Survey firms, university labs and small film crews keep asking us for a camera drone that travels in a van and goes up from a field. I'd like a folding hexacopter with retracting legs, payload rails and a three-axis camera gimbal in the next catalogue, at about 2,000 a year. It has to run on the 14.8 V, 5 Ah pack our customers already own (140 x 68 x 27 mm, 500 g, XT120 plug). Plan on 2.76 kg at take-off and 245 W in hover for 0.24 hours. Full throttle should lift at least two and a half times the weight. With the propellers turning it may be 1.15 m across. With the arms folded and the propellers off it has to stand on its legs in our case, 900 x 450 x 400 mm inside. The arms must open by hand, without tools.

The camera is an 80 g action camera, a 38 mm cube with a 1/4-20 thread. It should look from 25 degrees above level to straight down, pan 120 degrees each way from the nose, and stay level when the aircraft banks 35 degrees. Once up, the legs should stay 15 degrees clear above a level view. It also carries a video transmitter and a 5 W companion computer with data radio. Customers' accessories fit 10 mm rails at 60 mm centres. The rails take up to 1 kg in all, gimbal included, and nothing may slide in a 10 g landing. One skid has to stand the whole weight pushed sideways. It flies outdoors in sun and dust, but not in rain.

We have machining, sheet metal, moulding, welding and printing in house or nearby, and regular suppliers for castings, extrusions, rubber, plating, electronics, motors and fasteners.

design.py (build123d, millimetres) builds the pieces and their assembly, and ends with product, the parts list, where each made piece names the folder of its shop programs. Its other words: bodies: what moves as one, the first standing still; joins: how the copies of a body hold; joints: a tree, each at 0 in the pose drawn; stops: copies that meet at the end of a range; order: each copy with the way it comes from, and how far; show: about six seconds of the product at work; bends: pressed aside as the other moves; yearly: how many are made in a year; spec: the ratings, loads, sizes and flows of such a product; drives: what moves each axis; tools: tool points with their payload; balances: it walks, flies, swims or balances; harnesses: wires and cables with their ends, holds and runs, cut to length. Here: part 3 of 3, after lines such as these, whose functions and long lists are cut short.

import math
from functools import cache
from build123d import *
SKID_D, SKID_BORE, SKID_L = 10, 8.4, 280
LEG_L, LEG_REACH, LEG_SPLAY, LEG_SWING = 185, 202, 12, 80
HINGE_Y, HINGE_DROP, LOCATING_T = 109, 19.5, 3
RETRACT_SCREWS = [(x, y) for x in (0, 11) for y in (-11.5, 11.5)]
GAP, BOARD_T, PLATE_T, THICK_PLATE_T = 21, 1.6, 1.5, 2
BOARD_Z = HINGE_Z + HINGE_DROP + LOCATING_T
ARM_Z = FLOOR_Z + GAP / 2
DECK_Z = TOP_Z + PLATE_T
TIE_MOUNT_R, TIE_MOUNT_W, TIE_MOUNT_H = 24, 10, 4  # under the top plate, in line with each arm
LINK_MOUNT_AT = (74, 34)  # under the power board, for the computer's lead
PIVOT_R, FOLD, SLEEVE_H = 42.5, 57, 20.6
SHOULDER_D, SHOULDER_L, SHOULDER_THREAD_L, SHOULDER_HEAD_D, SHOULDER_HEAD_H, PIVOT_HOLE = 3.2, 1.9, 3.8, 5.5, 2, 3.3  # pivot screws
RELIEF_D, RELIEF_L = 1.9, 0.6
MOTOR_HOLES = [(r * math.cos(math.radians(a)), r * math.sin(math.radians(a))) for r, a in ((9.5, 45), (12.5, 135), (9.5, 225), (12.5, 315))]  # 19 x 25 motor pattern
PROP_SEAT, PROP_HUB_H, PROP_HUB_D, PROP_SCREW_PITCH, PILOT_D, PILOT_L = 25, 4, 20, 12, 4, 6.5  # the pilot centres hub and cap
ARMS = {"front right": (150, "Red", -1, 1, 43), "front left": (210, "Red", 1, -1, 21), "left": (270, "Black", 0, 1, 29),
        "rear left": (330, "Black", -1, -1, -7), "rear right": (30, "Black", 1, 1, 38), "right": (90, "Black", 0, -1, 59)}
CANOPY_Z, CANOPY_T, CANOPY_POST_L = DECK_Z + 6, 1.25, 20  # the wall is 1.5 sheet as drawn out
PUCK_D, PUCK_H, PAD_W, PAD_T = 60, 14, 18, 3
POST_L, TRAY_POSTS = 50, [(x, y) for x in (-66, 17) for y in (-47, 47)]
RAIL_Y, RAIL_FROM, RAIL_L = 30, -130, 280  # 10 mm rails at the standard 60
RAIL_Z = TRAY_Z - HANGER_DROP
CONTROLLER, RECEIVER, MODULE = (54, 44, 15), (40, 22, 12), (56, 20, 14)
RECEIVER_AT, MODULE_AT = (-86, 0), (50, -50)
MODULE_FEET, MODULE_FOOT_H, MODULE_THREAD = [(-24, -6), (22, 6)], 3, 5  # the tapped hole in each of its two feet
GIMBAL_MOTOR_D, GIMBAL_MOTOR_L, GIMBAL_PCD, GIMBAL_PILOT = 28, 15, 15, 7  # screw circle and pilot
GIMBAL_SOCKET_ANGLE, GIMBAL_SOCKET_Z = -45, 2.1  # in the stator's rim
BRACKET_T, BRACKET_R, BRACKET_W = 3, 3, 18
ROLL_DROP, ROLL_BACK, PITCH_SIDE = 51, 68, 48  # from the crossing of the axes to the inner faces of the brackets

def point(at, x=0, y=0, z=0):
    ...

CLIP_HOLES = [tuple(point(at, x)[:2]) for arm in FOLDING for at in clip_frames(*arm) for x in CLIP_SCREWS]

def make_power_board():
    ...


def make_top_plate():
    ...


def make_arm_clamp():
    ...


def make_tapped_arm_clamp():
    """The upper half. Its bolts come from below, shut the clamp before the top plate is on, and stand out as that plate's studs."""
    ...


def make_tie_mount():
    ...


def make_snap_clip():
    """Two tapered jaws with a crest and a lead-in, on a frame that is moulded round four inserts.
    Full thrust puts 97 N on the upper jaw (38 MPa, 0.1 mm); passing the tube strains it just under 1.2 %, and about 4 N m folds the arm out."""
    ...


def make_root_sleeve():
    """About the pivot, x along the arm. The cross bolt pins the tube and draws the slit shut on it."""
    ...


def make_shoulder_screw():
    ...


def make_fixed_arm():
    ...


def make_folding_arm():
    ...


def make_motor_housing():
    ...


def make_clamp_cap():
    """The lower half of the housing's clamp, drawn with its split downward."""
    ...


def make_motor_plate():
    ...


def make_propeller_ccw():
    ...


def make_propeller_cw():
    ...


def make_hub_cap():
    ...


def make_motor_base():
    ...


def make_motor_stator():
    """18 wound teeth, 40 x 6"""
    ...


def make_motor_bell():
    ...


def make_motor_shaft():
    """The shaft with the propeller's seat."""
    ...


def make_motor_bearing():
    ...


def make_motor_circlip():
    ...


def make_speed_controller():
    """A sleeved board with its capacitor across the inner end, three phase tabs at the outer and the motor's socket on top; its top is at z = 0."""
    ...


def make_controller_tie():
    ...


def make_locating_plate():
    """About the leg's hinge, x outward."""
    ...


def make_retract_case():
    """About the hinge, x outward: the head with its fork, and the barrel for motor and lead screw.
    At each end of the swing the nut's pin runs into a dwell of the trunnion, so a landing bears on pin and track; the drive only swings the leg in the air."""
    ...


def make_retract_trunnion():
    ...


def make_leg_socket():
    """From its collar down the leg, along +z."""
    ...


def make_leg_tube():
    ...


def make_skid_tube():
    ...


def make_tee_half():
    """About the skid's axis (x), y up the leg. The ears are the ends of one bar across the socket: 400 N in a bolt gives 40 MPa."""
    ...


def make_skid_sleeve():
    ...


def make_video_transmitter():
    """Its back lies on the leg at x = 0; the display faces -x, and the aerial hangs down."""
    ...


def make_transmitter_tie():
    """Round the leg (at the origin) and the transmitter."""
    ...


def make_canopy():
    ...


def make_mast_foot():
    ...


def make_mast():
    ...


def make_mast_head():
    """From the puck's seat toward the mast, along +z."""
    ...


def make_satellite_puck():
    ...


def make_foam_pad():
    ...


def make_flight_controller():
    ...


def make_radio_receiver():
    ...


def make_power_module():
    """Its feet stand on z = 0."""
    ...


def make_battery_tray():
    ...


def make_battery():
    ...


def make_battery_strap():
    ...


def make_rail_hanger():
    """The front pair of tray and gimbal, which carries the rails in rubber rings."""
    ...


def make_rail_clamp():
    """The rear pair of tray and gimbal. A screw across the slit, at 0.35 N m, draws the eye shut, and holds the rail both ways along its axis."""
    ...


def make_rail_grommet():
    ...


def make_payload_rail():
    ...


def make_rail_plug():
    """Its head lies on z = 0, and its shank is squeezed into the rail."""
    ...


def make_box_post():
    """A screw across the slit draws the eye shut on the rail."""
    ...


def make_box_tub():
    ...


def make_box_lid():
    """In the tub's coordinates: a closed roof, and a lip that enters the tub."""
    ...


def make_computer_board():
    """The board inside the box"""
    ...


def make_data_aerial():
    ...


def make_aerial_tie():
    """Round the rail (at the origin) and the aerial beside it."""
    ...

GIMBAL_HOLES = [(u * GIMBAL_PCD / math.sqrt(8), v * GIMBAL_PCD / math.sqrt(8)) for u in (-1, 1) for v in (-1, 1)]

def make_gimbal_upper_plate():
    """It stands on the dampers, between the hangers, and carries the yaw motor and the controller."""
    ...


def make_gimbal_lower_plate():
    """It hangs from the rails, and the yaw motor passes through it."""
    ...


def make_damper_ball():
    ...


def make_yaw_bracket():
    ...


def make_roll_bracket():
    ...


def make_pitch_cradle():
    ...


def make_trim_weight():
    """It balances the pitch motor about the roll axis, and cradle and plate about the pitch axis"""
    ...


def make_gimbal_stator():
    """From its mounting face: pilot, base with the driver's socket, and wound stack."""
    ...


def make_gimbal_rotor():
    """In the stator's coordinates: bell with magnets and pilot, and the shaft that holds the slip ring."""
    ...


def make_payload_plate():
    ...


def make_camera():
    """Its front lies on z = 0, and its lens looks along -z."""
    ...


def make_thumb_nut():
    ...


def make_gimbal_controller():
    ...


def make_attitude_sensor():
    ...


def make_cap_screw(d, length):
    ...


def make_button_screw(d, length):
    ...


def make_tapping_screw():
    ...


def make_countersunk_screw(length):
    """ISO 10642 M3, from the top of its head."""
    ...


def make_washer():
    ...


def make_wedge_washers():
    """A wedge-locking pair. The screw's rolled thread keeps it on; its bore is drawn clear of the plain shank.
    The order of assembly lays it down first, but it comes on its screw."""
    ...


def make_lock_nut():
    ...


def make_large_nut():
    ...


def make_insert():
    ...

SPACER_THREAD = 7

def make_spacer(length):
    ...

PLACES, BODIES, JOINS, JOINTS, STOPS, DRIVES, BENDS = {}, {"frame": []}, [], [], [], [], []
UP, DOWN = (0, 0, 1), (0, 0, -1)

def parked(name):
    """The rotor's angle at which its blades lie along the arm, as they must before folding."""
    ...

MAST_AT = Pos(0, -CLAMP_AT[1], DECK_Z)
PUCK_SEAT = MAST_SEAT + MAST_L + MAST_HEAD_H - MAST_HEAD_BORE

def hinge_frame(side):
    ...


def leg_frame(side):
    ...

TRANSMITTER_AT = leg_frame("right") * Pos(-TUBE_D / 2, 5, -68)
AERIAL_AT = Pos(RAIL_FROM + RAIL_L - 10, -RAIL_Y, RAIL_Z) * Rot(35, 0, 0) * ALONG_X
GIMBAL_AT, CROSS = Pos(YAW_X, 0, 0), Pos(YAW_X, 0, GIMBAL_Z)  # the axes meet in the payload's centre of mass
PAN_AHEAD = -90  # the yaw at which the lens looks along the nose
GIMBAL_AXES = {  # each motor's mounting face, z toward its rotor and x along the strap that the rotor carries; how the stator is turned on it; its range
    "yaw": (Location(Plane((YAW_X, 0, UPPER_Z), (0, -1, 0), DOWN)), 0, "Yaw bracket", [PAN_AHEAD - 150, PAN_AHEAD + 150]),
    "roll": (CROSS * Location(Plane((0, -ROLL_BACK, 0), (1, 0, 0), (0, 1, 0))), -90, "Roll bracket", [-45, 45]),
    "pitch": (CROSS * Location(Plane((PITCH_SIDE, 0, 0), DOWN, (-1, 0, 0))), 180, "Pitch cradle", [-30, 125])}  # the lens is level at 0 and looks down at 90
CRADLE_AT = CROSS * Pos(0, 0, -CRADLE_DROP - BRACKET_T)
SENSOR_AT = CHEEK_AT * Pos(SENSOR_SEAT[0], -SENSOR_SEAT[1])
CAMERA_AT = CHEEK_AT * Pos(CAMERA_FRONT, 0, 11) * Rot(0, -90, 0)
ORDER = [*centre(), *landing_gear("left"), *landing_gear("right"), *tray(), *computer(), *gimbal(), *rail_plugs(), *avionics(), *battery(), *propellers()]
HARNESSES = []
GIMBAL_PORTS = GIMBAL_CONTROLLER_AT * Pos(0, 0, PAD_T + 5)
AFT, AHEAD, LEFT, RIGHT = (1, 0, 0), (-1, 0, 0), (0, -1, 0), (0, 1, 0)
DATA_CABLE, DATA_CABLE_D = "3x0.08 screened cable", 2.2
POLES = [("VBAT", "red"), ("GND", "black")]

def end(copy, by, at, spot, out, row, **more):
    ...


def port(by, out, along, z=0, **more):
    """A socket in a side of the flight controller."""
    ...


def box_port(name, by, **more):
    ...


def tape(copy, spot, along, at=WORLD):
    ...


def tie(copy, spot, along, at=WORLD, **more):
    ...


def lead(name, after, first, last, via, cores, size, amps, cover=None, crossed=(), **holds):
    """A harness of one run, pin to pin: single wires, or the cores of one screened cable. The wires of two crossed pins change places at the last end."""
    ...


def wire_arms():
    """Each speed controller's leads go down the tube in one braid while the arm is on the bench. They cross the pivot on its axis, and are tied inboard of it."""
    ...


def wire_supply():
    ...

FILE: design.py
def wire_signals():
    for k, (side, out) in enumerate((("left", LEFT), ("right", RIGHT)), 1):
        v = out[1]
        lead(f"Retract {k}", "Flight controller-1", port("Dupont 3", out, 16), end(f"Retract case-{k}", "lead", hinge_frame(side), (30, -7.5 * v, 20), (-0.6, -0.8 * v, 0), UP, pitch=1),
             [35, "t", 94, [17, v * 100, DECK_Z + 3], [18, v * 114, ARM_Z], [17, v * 128, BOARD_Z]], [("GEAR", "orange"), ("+5V_GEAR", "red"), ("GND", "brown")], "AWG26", 1, "sleeve",
             t=tie("Top plate-1", (15, v * 68, DECK_Z + 1.2), out))
    lead("Receiver", "Radio receiver-1", port("JST GH 3", AHEAD, 12), end("Radio receiver-1", "JST GH 3", Pos(*RECEIVER_AT, DECK_Z + PAD_T), (RECEIVER[1] / 2, 12, 6), AFT, RIGHT),
         [44], [("+5V", "red"), ("SBUS", "white"), ("GND", "black")], "AWG28", 0.1, "sleeve")
    lead("Satellite puck", "Satellite puck-1", port("JST GH 6", LEFT, 2), end("Satellite puck-1", "lead", MAST_AT, (21, 0, PUCK_SEAT + PAD_T), (-0.2, 0, -1), RIGHT, pitch=0.8),
         [40, "t", 110, [6.5, -92, DECK_Z + 3], [7.5, -101, DECK_Z + 14], [8, -99, DECK_Z + 32]],
         [("+5V", "red"), ("GPS_TX", "white"), ("GPS_RX", "green"), ("MAG_SCL", "yellow"), ("MAG_SDA", "blue"), ("GND", "black")], "AWG28", 0.1, "sleeve",
         t=tie("Top plate-1", (7.5, -62, DECK_Z + 1.8), LEFT))
    lead("Computer link", "Flight controller-1", port("JST GH 3", AFT, 13), box_port("link", "JST GH 3"),
         [99, [62, 13, 263], [72, 12, 243], [73, 15, 227], "g", 87, [78, 46, 217], [83, 44, 175], "t", 78, [111, 39, 156], [110, 49, 130], [103, 45, 116]],
         [("TELEM_TX", "yellow"), ("TELEM_RX", "white"), ("GND", "black")], DATA_CABLE, 0.01,  # led round the way in which the battery slides out
         g=tie("Tie mount-1", (*LINK_MOUNT_AT, BOARD_Z - TIE_MOUNT_H - 1.1), RIGHT), t=tie("Payload rail-2", (98, RAIL_Y + SKID_D / 2, RAIL_Z + 3.3), AFT))
    lead("Gimbal link", "Radio receiver-1", port("JST GH 4", AHEAD, -14), end("Gimbal controller-1", "JST GH 4", GIMBAL_PORTS, (-19, -6, 0), AHEAD, RIGHT),
         [56, "t", 228, [-118, -26, 258], [-158, -26, 253], [-186, -22, 235], [-193, -15, 195], [-178, -8, 170]],
         [("GIMBAL_TX", "yellow"), ("GIMBAL_RX", "white"), ("VIDEO", "green"), ("GND", "black")], "AWG26", 0.02, "sleeve", t=tape("Top plate-1", (-82, -23.5, DECK_Z + 1.8), AHEAD))
    lead("Transmitter video", "Flight controller-1", port("JST GH 2", RIGHT, -16), end("Video transmitter-1", "JST SH 2", TRANSMITTER_AT, (-4.5, 9, 27), UP, RIGHT),
         [49, "t", 120, [-18, 102, DECK_Z + 3], [-21, 113, ARM_Z], [-20, 110, 208], "leg", 20], [("VIDEO_OSD", "yellow"), ("GND", "black")], "AWG28 silicone", 0.02, "twisted",
         t=tie("Top plate-1", (-15, 68, DECK_Z + 1.1), RIGHT), leg=tie("Leg tube-2", (-5.4, 7.4, -21), DOWN, leg_frame("right")))
    HARNESSES.append({"name": "Data aerial", "after": "Aerial tie-1", "runs": [["a", 98, [142, -6, 158], [126, 20, 144], [119, 40, 138], "b"]],
                      "ends": {"a": end("Data aerial-1", "lead", AERIAL_AT, (11, 0, 2.5), AFT, UP), "b": box_port("aerial", "SMA", exit=UP)},
                      "cables": [{"kind": "coax", "d": 1.4, "from": "a", "to": "b", "amps": 0.05}]})


def wire_gimbal():
    """Short plugged leads, each on one link, fitted before the gimbal goes on the rails."""
    at = lambda *spot: point(CROSS, *spot)
    bus = [("VBAT_GIMBAL", "red"), ("GND", "black"), ("CAN_H", "orange"), ("CAN_L", "white"), ("VIDEO", "yellow"), ("VIDEO_GND", "brown")]
    rim, beside, size, last = GIMBAL_MOTOR_D / 2, BRACKET_W / 2 + 1.4, "AWG30 silicone", "Attitude sensor-1"
    sockets, tails = {}, {}
    for k, ((axis, (face, turn, _, _)), tail) in enumerate(zip(GIMBAL_AXES.items(), (45, -45, 50)), 1):
        sockets[axis] = end(f"Gimbal stator-{k}", "JST SH 6", face * Rot(0, 0, turn + GIMBAL_SOCKET_ANGLE), (rim, 0, GIMBAL_SOCKET_Z), AFT, RIGHT)
        tails[axis] = end(f"Gimbal rotor-{k}", "lead", face * Rot(0, 0, tail), (rim, 0, GIMBAL_MOTOR_L - 1.6), (1, 0, 0.4), RIGHT, pitch=0.85)
    lead("Yaw motor", last, end("Gimbal controller-1", "JST SH 6", GIMBAL_PORTS, (19, 0, 0), AFT, RIGHT), sockets["yaw"],
         [66, at(20, 1, 77), at(30, 0, 69), at(25, -14, 65)], bus, size, 1, "twisted")
    lead("Roll motor", last, tails["yaw"], sockets["roll"], [34, "t", 58, at(-14, -58, 42), at(-17, -65, 24)], bus, size, 0.7, "twisted",
         t=tie("Yaw bracket-1", (-beside, -42, ROLL_DROP + BRACKET_T / 2), LEFT, CROSS))
    lead("Pitch motor", last, tails["roll"], sockets["pitch"], [50, at(24, -52, 13), at(44, -51, 11), "t", 31.5, at(49, -20, 14)], bus, size, 0.4, "twisted",
         t=tie("Roll bracket-1", (PITCH_SIDE + BRACKET_T, -42, beside), RIGHT, CROSS))
    sensor = lambda by, spot, out: end(last, by, SENSOR_AT * Pos(0, 0, PAD_T + BOARD_T), spot, out, RIGHT)
    lead("Attitude sensor", last, tails["pitch"], sensor("JST SH 6", (-10, 0, 1.5), AHEAD), [37, at(24, -17, -22), "t", 54, at(-22, -22, -24), at(-29, -26, -15)], bus, size, 0.1, "twisted",
         t=tape("Payload plate-1", (8, -14.5, 1.3), AHEAD, CRADLE_AT))
    lead("Camera", last, sensor("JST SH 4", (-1, 0, 4), UP), end("Camera-1", "JST SH 4", CAMERA_AT, (7, 6, 12), UP, RIGHT), [17],
         [("CAMERA_5V", "red"), POLES[1], *bus[4:]], size, 0.15, "twisted")


wire_arms()
wire_supply()
wire_signals()
wire_gimbal()

if __name__ == "__main__":
    assembly = Compound(children=[
        *[at * make_power_board() for at in PLACES["Power board"]],  # Power board
        *[at * make_top_plate() for at in PLACES["Top plate"]],  # Top plate
        *[at * make_arm_clamp() for at in PLACES["Arm clamp"]],  # Arm clamp
        *[at * make_tapped_arm_clamp() for at in PLACES["Tapped arm clamp"]],  # Tapped arm clamp
        *[at * make_snap_clip() for at in PLACES["Red snap clip"]],  # Red snap clip
        *[at * make_snap_clip() for at in PLACES["Black snap clip"]],  # Black snap clip
        *[at * make_root_sleeve() for at in PLACES["Red root sleeve"]],  # Red root sleeve
        *[at * make_root_sleeve() for at in PLACES["Black root sleeve"]],  # Black root sleeve
        *[at * make_shoulder_screw() for at in PLACES["Shoulder screw, thread lock"]],  # Shoulder screw, thread lock
        *[at * make_fixed_arm() for at in PLACES["Fixed arm"]],  # Fixed arm
        *[at * make_folding_arm() for at in PLACES["Folding arm"]],  # Folding arm
        *[at * make_motor_housing() for at in PLACES["Red motor housing"]],  # Red motor housing
        *[at * make_motor_housing() for at in PLACES["Black motor housing"]],  # Black motor housing
        *[at * make_clamp_cap() for at in PLACES["Red clamp cap"]],  # Red clamp cap
        *[at * make_clamp_cap() for at in PLACES["Black clamp cap"]],  # Black clamp cap
        *[at * make_motor_plate() for at in PLACES["Motor plate"]],  # Motor plate
        *[at * make_propeller_ccw() for at in PLACES["Propeller CCW"]],  # Propeller CCW
        *[at * make_propeller_cw() for at in PLACES["Propeller CW"]],  # Propeller CW
        *[at * make_hub_cap() for at in PLACES["Hub cap"]],  # Hub cap
        *[at * make_locating_plate() for at in PLACES["Locating plate"]],  # Locating plate
        *[at * make_leg_socket() for at in PLACES["Leg socket"]],  # Leg socket
        *[at * make_leg_tube() for at in PLACES["Leg tube"]],  # Leg tube
        *[at * make_skid_tube() for at in PLACES["Skid tube"]],  # Skid tube

        *[at * make_tee_half() for at in PLACES["Tee half"]],  # Tee half
        *[at * make_skid_sleeve() for at in PLACES["Skid sleeve"]],  # Skid sleeve
        *[at * make_canopy() for at in PLACES["Canopy"]],  # Canopy
        *[at * make_mast_foot() for at in PLACES["Mast foot"]],  # Mast foot
        *[at * make_mast() for at in PLACES["Mast"]],  # Mast
        *[at * make_mast_head() for at in PLACES["Mast head"]],  # Mast head
        *[at * make_foam_pad() for at in PLACES["Foam pad"]],  # Foam pad
        *[at * make_battery_tray() for at in PLACES["Battery tray"]],  # Battery tray
        *[at * make_rail_hanger() for at in PLACES["Rail hanger"]],  # Rail hanger
        *[at * make_rail_clamp() for at in PLACES["Rail clamp"]],  # Rail clamp
        *[at * make_payload_rail() for at in PLACES["Payload rail"]],  # Payload rail
        *[at * make_box_post() for at in PLACES["Box post"]],  # Box post
        *[at * make_box_tub() for at in PLACES["Box tub"]],  # Box tub
        *[at * make_box_lid() for at in PLACES["Box lid"]],  # Box lid
        *[at * make_gimbal_upper_plate() for at in PLACES["Gimbal upper plate"]],  # Gimbal upper plate
        *[at * make_gimbal_lower_plate() for at in PLACES["Gimbal lower plate"]],  # Gimbal lower plate
        *[at * make_yaw_bracket() for at in PLACES["Yaw bracket"]],  # Yaw bracket
        *[at * make_roll_bracket() for at in PLACES["Roll bracket"]],  # Roll bracket
        *[at * make_pitch_cradle() for at in PLACES["Pitch cradle"]],  # Pitch cradle
        *[at * make_payload_plate() for at in PLACES["Payload plate"]],  # Payload plate
        *[at * make_trim_weight() for at in PLACES["Trim weight"]],  # Trim weight
        *[at * make_motor_base() for at in PLACES["Motor base"]],  # Motor base
        *[at * make_motor_stator() for at in PLACES["Motor stator"]],  # Motor stator
        *[at * make_motor_bearing() for at in PLACES["Motor bearing"]],  # Motor bearing
        *[at * make_motor_bell() for at in PLACES["Motor bell"]],  # Motor bell
        *[at * make_motor_shaft() for at in PLACES["Motor shaft"]],  # Motor shaft
        *[at * make_motor_circlip() for at in PLACES["Motor circlip"]],  # Motor circlip
        *[at * make_speed_controller() for at in PLACES["Speed controller"]],  # Speed controller
        *[at * make_retract_case() for at in PLACES["Retract case"]],  # Retract case
        *[at * make_retract_trunnion() for at in PLACES["Retract trunnion"]],  # Retract trunnion
        *[at * make_gimbal_stator() for at in PLACES["Gimbal stator"]],  # Gimbal stator
        *[at * make_gimbal_rotor() for at in PLACES["Gimbal rotor"]],  # Gimbal rotor
        *[at * make_gimbal_controller() for at in PLACES["Gimbal controller"]],  # Gimbal controller
        *[at * make_attitude_sensor() for at in PLACES["Attitude sensor"]],  # Attitude sensor
        *[at * make_camera() for at in PLACES["Camera"]],  # Camera
        *[at * make_battery() for at in PLACES["Battery"]],  # Battery
        *[at * make_power_module() for at in PLACES["Power module"]],  # Power module
        *[at * make_flight_controller() for at in PLACES["Flight controller"]],  # Flight controller
        *[at * make_radio_receiver() for at in PLACES["Radio receiver"]],  # Radio receiver
        *[at * make_satellite_puck() for at in PLACES["Satellite puck"]],  # Satellite puck
        *[at * make_computer_board() for at in PLACES["Computer board"]],  # Computer board
        *[at * make_data_aerial() for at in PLACES["Data aerial"]],  # Data aerial
        *[at * make_video_transmitter() for at in PLACES["Video transmitter"]],  # Video transmitter
        *[at * make_battery_strap() for at in PLACES["Battery strap"]],  # Battery strap
        *[at * make_controller_tie() for at in PLACES["Controller tie"]],  # Controller tie
        *[at * make_transmitter_tie() for at in PLACES["Transmitter tie"]],  # Transmitter tie
        *[at * make_aerial_tie() for at in PLACES["Aerial tie"]],  # Aerial tie
        *[at * make_rail_grommet() for at in PLACES["Rail grommet"]],  # Rail grommet
        *[at * make_rail_plug() for at in PLACES["Rail plug"]],  # Rail plug
        *[at * make_tie_mount() for at in PLACES["Tie mount"]],  # Tie mount
        *[at * make_damper_ball() for at in PLACES["Damper ball"]],  # Damper ball
        *[at * make_spacer(POST_L) for at in PLACES["Tray post"]],  # Tray post
        *[at * make_spacer(CANOPY_POST_L) for at in PLACES["Canopy post"]],  # Canopy post
        *[at * make_thumb_nut() for at in PLACES["Thumb nut"]],  # Thumb nut
        *[at * make_insert() for at in PLACES["Insert"]],  # Insert
        *[at * make_button_screw(2.5, 5) for at in PLACES["Button screw M2.5x5, thread lock"]],  # Button screw M2.5x5, thread lock
        *[at * make_button_screw(3, 6) for at in PLACES["Button screw M3x6, thread lock"]],  # Button screw M3x6, thread lock
        *[at * make_button_screw(3, 6) for at in PLACES["Button screw M3x6, nylon patch"]],  # Button screw M3x6, nylon patch
        *[at * make_button_screw(3, 8) for at in PLACES["Button screw M3x8, thread lock"]],  # Button screw M3x8, thread lock
        *[at * make_button_screw(3, 8) for at in PLACES["Button screw M3x8, nylon patch"]],  # Button screw M3x8, nylon patch
        *[at * make_button_screw(3, 12) for at in PLACES["Button screw M3x12, wedge washers"]],  # Button screw M3x12, wedge washers
        *[at * make_wedge_washers() for at in PLACES["Wedge washers"]],  # Wedge washers
        *[at * make_button_screw(3, 12) for at in PLACES["Button screw M3x12, thread lock"]],  # Button screw M3x12, thread lock
        *[at * make_countersunk_screw(10) for at in PLACES["Countersunk screw M3x10, nylon patch"]],  # Countersunk screw M3x10, nylon patch
        *[at * make_cap_screw(2, 5) for at in PLACES["Cap screw M2x5, thread lock"]],  # Cap screw M2x5, thread lock
        *[at * make_cap_screw(2, 6) for at in PLACES["Cap screw M2x6, thread lock"]],  # Cap screw M2x6, thread lock
        *[at * make_cap_screw(2.5, 16) for at in PLACES["Cap screw M2.5x16, thread lock"]],  # Cap screw M2.5x16, thread lock
        *[at * make_cap_screw(2.5, 10) for at in PLACES["Bolt M2.5x10"]],  # Bolt M2.5x10
        *[at * make_cap_screw(2.5, 12) for at in PLACES["Bolt M2.5x12"]],  # Bolt M2.5x12
        *[at * make_cap_screw(2.5, 14) for at in PLACES["Bolt M2.5x14"]],  # Bolt M2.5x14
        *[at * make_cap_screw(2.5, 22) for at in PLACES["Bolt M2.5x22"]],  # Bolt M2.5x22
        *[at * make_cap_screw(2.5, 25) for at in PLACES["Bolt M2.5x25"]],  # Bolt M2.5x25
        *[at * make_cap_screw(2.5, 30) for at in PLACES["Bolt M2.5x30"]],  # Bolt M2.5x30
        *[at * make_cap_screw(2.5, 35) for at in PLACES["Bolt M2.5x35"]],  # Bolt M2.5x35
        *[at * make_lock_nut() for at in PLACES["Lock nut"]],  # Lock nut
        *[at * make_large_nut() for at in PLACES["Large lock nut"]],  # Large lock nut
        *[at * make_washer() for at in PLACES["Washer"]],  # Washer
        *[at * make_tapping_screw() for at in PLACES["Tapping screw"]],  # Tapping screw
    ])

LAMINATE = "phenolic laminate"
STRONG = "aluminium 7075-T6"
NYLON, ALUMINIUM, SHEET = "PA6-GF30", "aluminium 6061-T6", "aluminium 5052-H32"
CARBON, BLACK, RED, GREY, ANODISED = "#1e1d1c plastic", "#141414 plastic", "#d23c22 plastic", "#4c4a44 plastic", "#19191b anodised"
ROTOR_MOTOR = "brushless outrunner motor 4006, 570 rpm/V, 14.8 V 260 W"
GIMBAL_MOTOR = "brushless gimbal motor 2208 with magnetic encoder, CAN driver and six-way slip ring"
RETRACT = "electric retract actuator 5 V 0.4 A (1 A stalled) with self-locking lead screw, end locks and end switches"
ROTOR_THRUST = 14.5  # at 6040 rpm


def made(folder, material, finish, **more):
    return {"folder": folder, "material": material, "finish": finish, **more}


def bought(name, finish, grams, **more):
    return {"bought": name, "finish": finish, "grams": grams, **more}


def thread(d, start, end, male=False):
    return {"male": male, "d": d, "pitch": {2: 0.4, 2.5: 0.45, 3: 0.5}[d], "from": list(start), "to": list(end)}


def spacer(length, grams):
    return bought(f"aluminium hexagon spacer M3 x {length}, female", ANODISED, grams, material=ALUMINIUM,
                  threads=[thread(3, (0, 0, 0), (0, 0, SPACER_THREAD)), thread(3, (0, 0, length), (0, 0, length - SPACER_THREAD))])


def flying(turns, legs, yaw, roll, pitch):
    return {"move": {**{f"{name} rotor": 360 * turns * spin + parked(name) for name, (_, _, _, spin, _) in ARMS.items()}, "left retract": legs, "right retract": legs,
                     "gimbal yaw": yaw, "gimbal roll": roll, "gimbal pitch": pitch}, "seconds": 1, "steady": True}


product = {
    "name": "Hexacopter camera drone",
    "yearly": 2000,
    "pieces": {
        "Power board": made("power_board", "FR4", "#161616 plastic"),
        "Top plate": made("top_plate", "carbon fibre laminate", CARBON),
        "Arm clamp": made("arm_clamp", ALUMINIUM, "aluminium"),
        "Tapped arm clamp": made("tapped_arm_clamp", ALUMINIUM, "aluminium"),
        "Red snap clip": made("snap_clip", NYLON, RED, flexible=True),
        "Black snap clip": made("snap_clip", NYLON, BLACK, flexible=True),
        "Red root sleeve": made("root_sleeve", NYLON, RED),
        "Black root sleeve": made("root_sleeve", NYLON, BLACK),
        "Shoulder screw, thread lock": made("shoulder_screw", "cold-heading steel C10C", "zinc steel", threads=[thread(2.5, (0, 0, -SHOULDER_L - RELIEF_L), (0, 0, -SHOULDER_L - SHOULDER_THREAD_L), True)]),
        "Fixed arm": made("fixed_arm", STRONG, ANODISED),
        "Folding arm": made("folding_arm", STRONG, ANODISED),
        "Red motor housing": made("motor_housing", NYLON, RED),
        "Black motor housing": made("motor_housing", NYLON, BLACK),
        "Red clamp cap": made("clamp_cap", NYLON, RED),
        "Black clamp cap": made("clamp_cap", NYLON, BLACK),
        "Motor plate": made("motor_plate", LAMINATE, CARBON),
        "Hub cap": made("hub_cap", SHEET, ANODISED),
        "Locating plate": made("locating_plate", STRONG, ANODISED),
        "Leg socket": made("leg_socket", ALUMINIUM, "aluminium"),
        "Leg tube": made("leg_tube", STRONG, ANODISED),
        "Skid tube": made("skid_tube", STRONG, ANODISED),
        "Tee half": made("tee_half", NYLON, BLACK),
        "Skid sleeve": made("skid_sleeve", "foam", "#33221e foam"),
        "Canopy": made("canopy", "ASA", "#3c4043 plastic"),
        "Mast foot": made("mast_foot", ALUMINIUM, "aluminium"),
        "Mast": made("mast", STRONG, ANODISED),
        "Mast head": made("mast_head", ALUMINIUM, "aluminium"),
        "Foam pad": made("foam_pad", "foam", "dark grey foam"),
        "Battery tray": made("battery_tray", LAMINATE, CARBON),
        "Rail hanger": made("rail_hanger", ALUMINIUM, ANODISED),
        "Rail clamp": made("rail_clamp", ALUMINIUM, ANODISED),
        "Payload rail": made("payload_rail", STRONG, ANODISED),
        "Box post": made("box_post", ALUMINIUM, ANODISED),
        "Box tub": made("box_tub", "ASA", GREY),
        "Box lid": made("box_lid", "ASA", GREY),
        "Gimbal upper plate": made("gimbal_upper_plate", LAMINATE, CARBON),
        "Gimbal lower plate": made("gimbal_lower_plate", LAMINATE, CARBON),
        "Yaw bracket": made("yaw_bracket", SHEET, ANODISED),
        "Roll bracket": made("roll_bracket", SHEET, ANODISED),
        "Pitch cradle": made("pitch_cradle", SHEET, ANODISED),
        "Payload plate": made("payload_plate", LAMINATE, CARBON),
        "Trim weight": made("trim_weight", "free-cutting steel 11SMnPb30", "blackened steel"),
        "Propeller CCW": bought("carbon propeller 14 x 5.5 inch, anticlockwise, balanced", CARBON, 19),
        "Propeller CW": bought("carbon propeller 14 x 5.5 inch, clockwise, balanced", CARBON, 19),
        "Motor base": bought(ROTOR_MOTOR, "aluminium", 14, threads=[thread(3, (x, y, 0), (x, y, 4)) for x, y in MOTOR_HOLES]),
        "Motor stator": bought(ROTOR_MOTOR, "copper", 36),
        "Motor bearing": bought(ROTOR_MOTOR, "steel", 1),
        "Motor bell": bought(ROTOR_MOTOR, "aluminium", 25),
        "Motor shaft": bought(ROTOR_MOTOR, "#a8232a paint", 5, threads=[thread(3, (u * PROP_SCREW_PITCH / 2, 0, PROP_SEAT), (u * PROP_SCREW_PITCH / 2, 0, PROP_SEAT - 4)) for u in (-1, 1)]),
        "Motor circlip": bought(ROTOR_MOTOR, "steel", 0.1),
        "Speed controller": bought("brushless speed controller (ESC) 30 A, 2-6S, sensorless, with MR30 socket", BLACK, 23),
        "Retract case": bought(RETRACT, BLACK, 36, threads=[thread(3, (x, y, HINGE_DROP), (x, y, HINGE_DROP - 5)) for x, y in RETRACT_SCREWS]),
        "Retract trunnion": bought(RETRACT, "aluminium", 7),
        "Gimbal stator": bought(GIMBAL_MOTOR, ANODISED, 24, threads=[thread(2, (x, y, 0), (x, y, 4.2)) for x, y in GIMBAL_HOLES]),
        "Gimbal rotor": bought(GIMBAL_MOTOR, ANODISED, 15, threads=[thread(2, (x, y, GIMBAL_MOTOR_L), (x, y, GIMBAL_MOTOR_L - 3.8)) for x, y in GIMBAL_HOLES]),
        "Gimbal controller": bought("three-axis gimbal controller, 8-26 V, with CAN bus and video pass-through", BLACK, 14),
        "Attitude sensor": bought("IMU board with CAN bus and 5 V camera outlet", "#1d3f9a plastic", 2),
        "Camera": bought("video camera module 22 x 22, 5 V 0.6 W, with adhesive mount", "#3a3226 plastic", 12),
        "Battery": bought("lithium polymer battery pack 4S 14.8 V 5 Ah 30C with XT120 lead", "#f07c14 plastic", 500),
        "Power module": bought("power module 60 A, 120 A peak, with current sensor and two 5 V 3 A regulators", "#6b6250 plastic", 26,
                               threads=[thread(2.5, (x, y, 0), (x, y, MODULE_THREAD)) for x, y in MODULE_FEET]),
        "Flight controller": bought("flight controller 5 V with gyroscopes, accelerometers, barometer, video overlay, separate servo rail and low-voltage protection", BLACK, 38),
        "Radio receiver": bought("2.4 GHz radio receiver 5 V, S.BUS", BLACK, 12),
        "Satellite puck": bought("GNSS receiver with compass, 5 V", BLACK, 30),
        "Computer board": bought("companion computer board with data radio and heat sink, 9-26 V 5 W", "#1f5a34 plastic", 70),
        "Data aerial": bought("2.4 GHz stub antenna with coax lead", BLACK, 3),
        "Video transmitter": bought("5.8 GHz video transmitter with antenna, 7-24 V 3 W", "#4a4238 paint", 22),
        "Battery strap": bought("hook-and-loop strap 16 x 250", "black fabric", 3, material="fabric"),
        "Controller tie": bought("cable tie 2.5 x 100", BLACK, 0.3, material="PA6", flexible=True),
        "Transmitter tie": bought("cable tie 2.5 x 120", BLACK, 0.3, material="PA6", flexible=True),
        "Aerial tie": bought("cable tie 2.5 x 60", BLACK, 0.2, material="PA6", flexible=True),
        "Rail grommet": bought("rubber grommet 9.5 x 13 x 5", "#9c3a22 rubber", 1, material="silicone"),
        "Rail plug": bought("rubber end plug for 10 mm tube", "black rubber", 0.6, material="rubber EPDM"),
        "Tie mount": bought("self-adhesive cable tie mount 10 x 10", BLACK, 0.2, material="PA6"),
        "Damper ball": bought("gimbal damper ball 14 x 8, Shore 40", "black rubber", 1.3, material="silicone"),
        "Tray post": spacer(POST_L, 3.3),
        "Canopy post": spacer(CANOPY_POST_L, 1.2),
        "Thumb nut": bought("aluminium thumb nut M3, 9 x 14", "#b5381c paint", 2, material=ALUMINIUM, threads=[thread(3, (0, 0, 0), (0, 0, 8))]),
        "Insert": {"bought": "INSERT M2.5x4"},
        "Button screw M2.5x5, thread lock": {"bought": "ISO7380 M2.5x5"},
        "Button screw M3x6, thread lock": {"bought": "ISO7380 M3x6"},
        "Button screw M3x6, nylon patch": {"bought": "ISO7380 M3x6"},
        "Button screw M3x8, thread lock": {"bought": "ISO7380 M3x8"},
        "Button screw M3x8, nylon patch": {"bought": "ISO7380 M3x8"},
        "Button screw M3x12, wedge washers": {"bought": "ISO7380 M3x12"},  # ordered at 12 mm at most: a longer one jams in the motor before it clamps
        "Wedge washers": bought("pair of wedge-locking washers M3, 7 x 1.8, captive on its screw", "zinc steel", 0.4),
        "Button screw M3x12, thread lock": {"bought": "ISO7380 M3x12", "finish": "blackened steel"},
        "Countersunk screw M3x10, nylon patch": {"bought": "ISO10642 M3x10"},
        "Cap screw M2x5, thread lock": {"bought": "ISO4762 M2x5", "finish": "blackened steel"},
        "Cap screw M2x6, thread lock": {"bought": "ISO4762 M2x6", "finish": "blackened steel"},
        "Cap screw M2.5x16, thread lock": {"bought": "ISO4762 M2.5x16", "finish": "blackened steel"},
        "Bolt M2.5x10": {"bought": "ISO4762 M2.5x10", "finish": "blackened steel"},
        "Bolt M2.5x12": {"bought": "ISO4762 M2.5x12", "finish": "blackened steel"},
        "Bolt M2.5x14": {"bought": "ISO4762 M2.5x14", "finish": "blackened steel"},
        "Bolt M2.5x22": {"bought": "ISO4762 M2.5x22", "finish": "blackened steel"},
        "Bolt M2.5x25": {"bought": "ISO4762 M2.5x25", "finish": "blackened steel"},
        "Bolt M2.5x30": {"bought": "ISO4762 M2.5x30", "finish": "blackened steel"},
        "Bolt M2.5x35": {"bought": "ISO4762 M2.5x35", "finish": "blackened steel"},
        "Lock nut": {"bought": "ISO10511 M2.5"},  # each bolt stands two pitches out of the tallest make, 3.5 high
        "Large lock nut": {"bought": "ISO10511 M3"},
        "Washer": {"bought": "ISO7089 M3"},
        "Tapping screw": {"bought": "TAPPING 2.2x9.5"},
    },
    "bodies": BODIES,
    "joins": JOINS,
    "joints": JOINTS,
    "stops": STOPS,
    "bends": BENDS,  # only the jaws of a snap clip flex, not its frame
    "drives": DRIVES,
    "tools": [{"on": "Pitch cradle-1", "at": point(CROSS), "payload_kg": 0.08}],  # a cube action camera in the cradle
    "balances": True,
    "harnesses": HARNESSES,
    "order": ORDER,
    "show": [flying(2, 0, 0, 0, 0), flying(5, LEG_SWING, PAN_AHEAD, 0, 30), flying(8, LEG_SWING, PAN_AHEAD - 90, 25, 90), flying(11, LEG_SWING, PAN_AHEAD, -25, -25), flying(13, 0, 0, 0, 0),
             {"move": {f"{name} fold": FOLD for name, (_, _, fold, _, _) in ARMS.items() if fold}, "seconds": 1}],
    "spec": {"grams": 2760, "volts": 14.8, "watts": 245, "run_hours": 0.24, "use": "outdoor",
             "loads": [{"on": "Motor plate-1", "newtons": ROTOR_THRUST, "way": list(UP), "at": point(PLACES["Motor base"][0])}]},
}
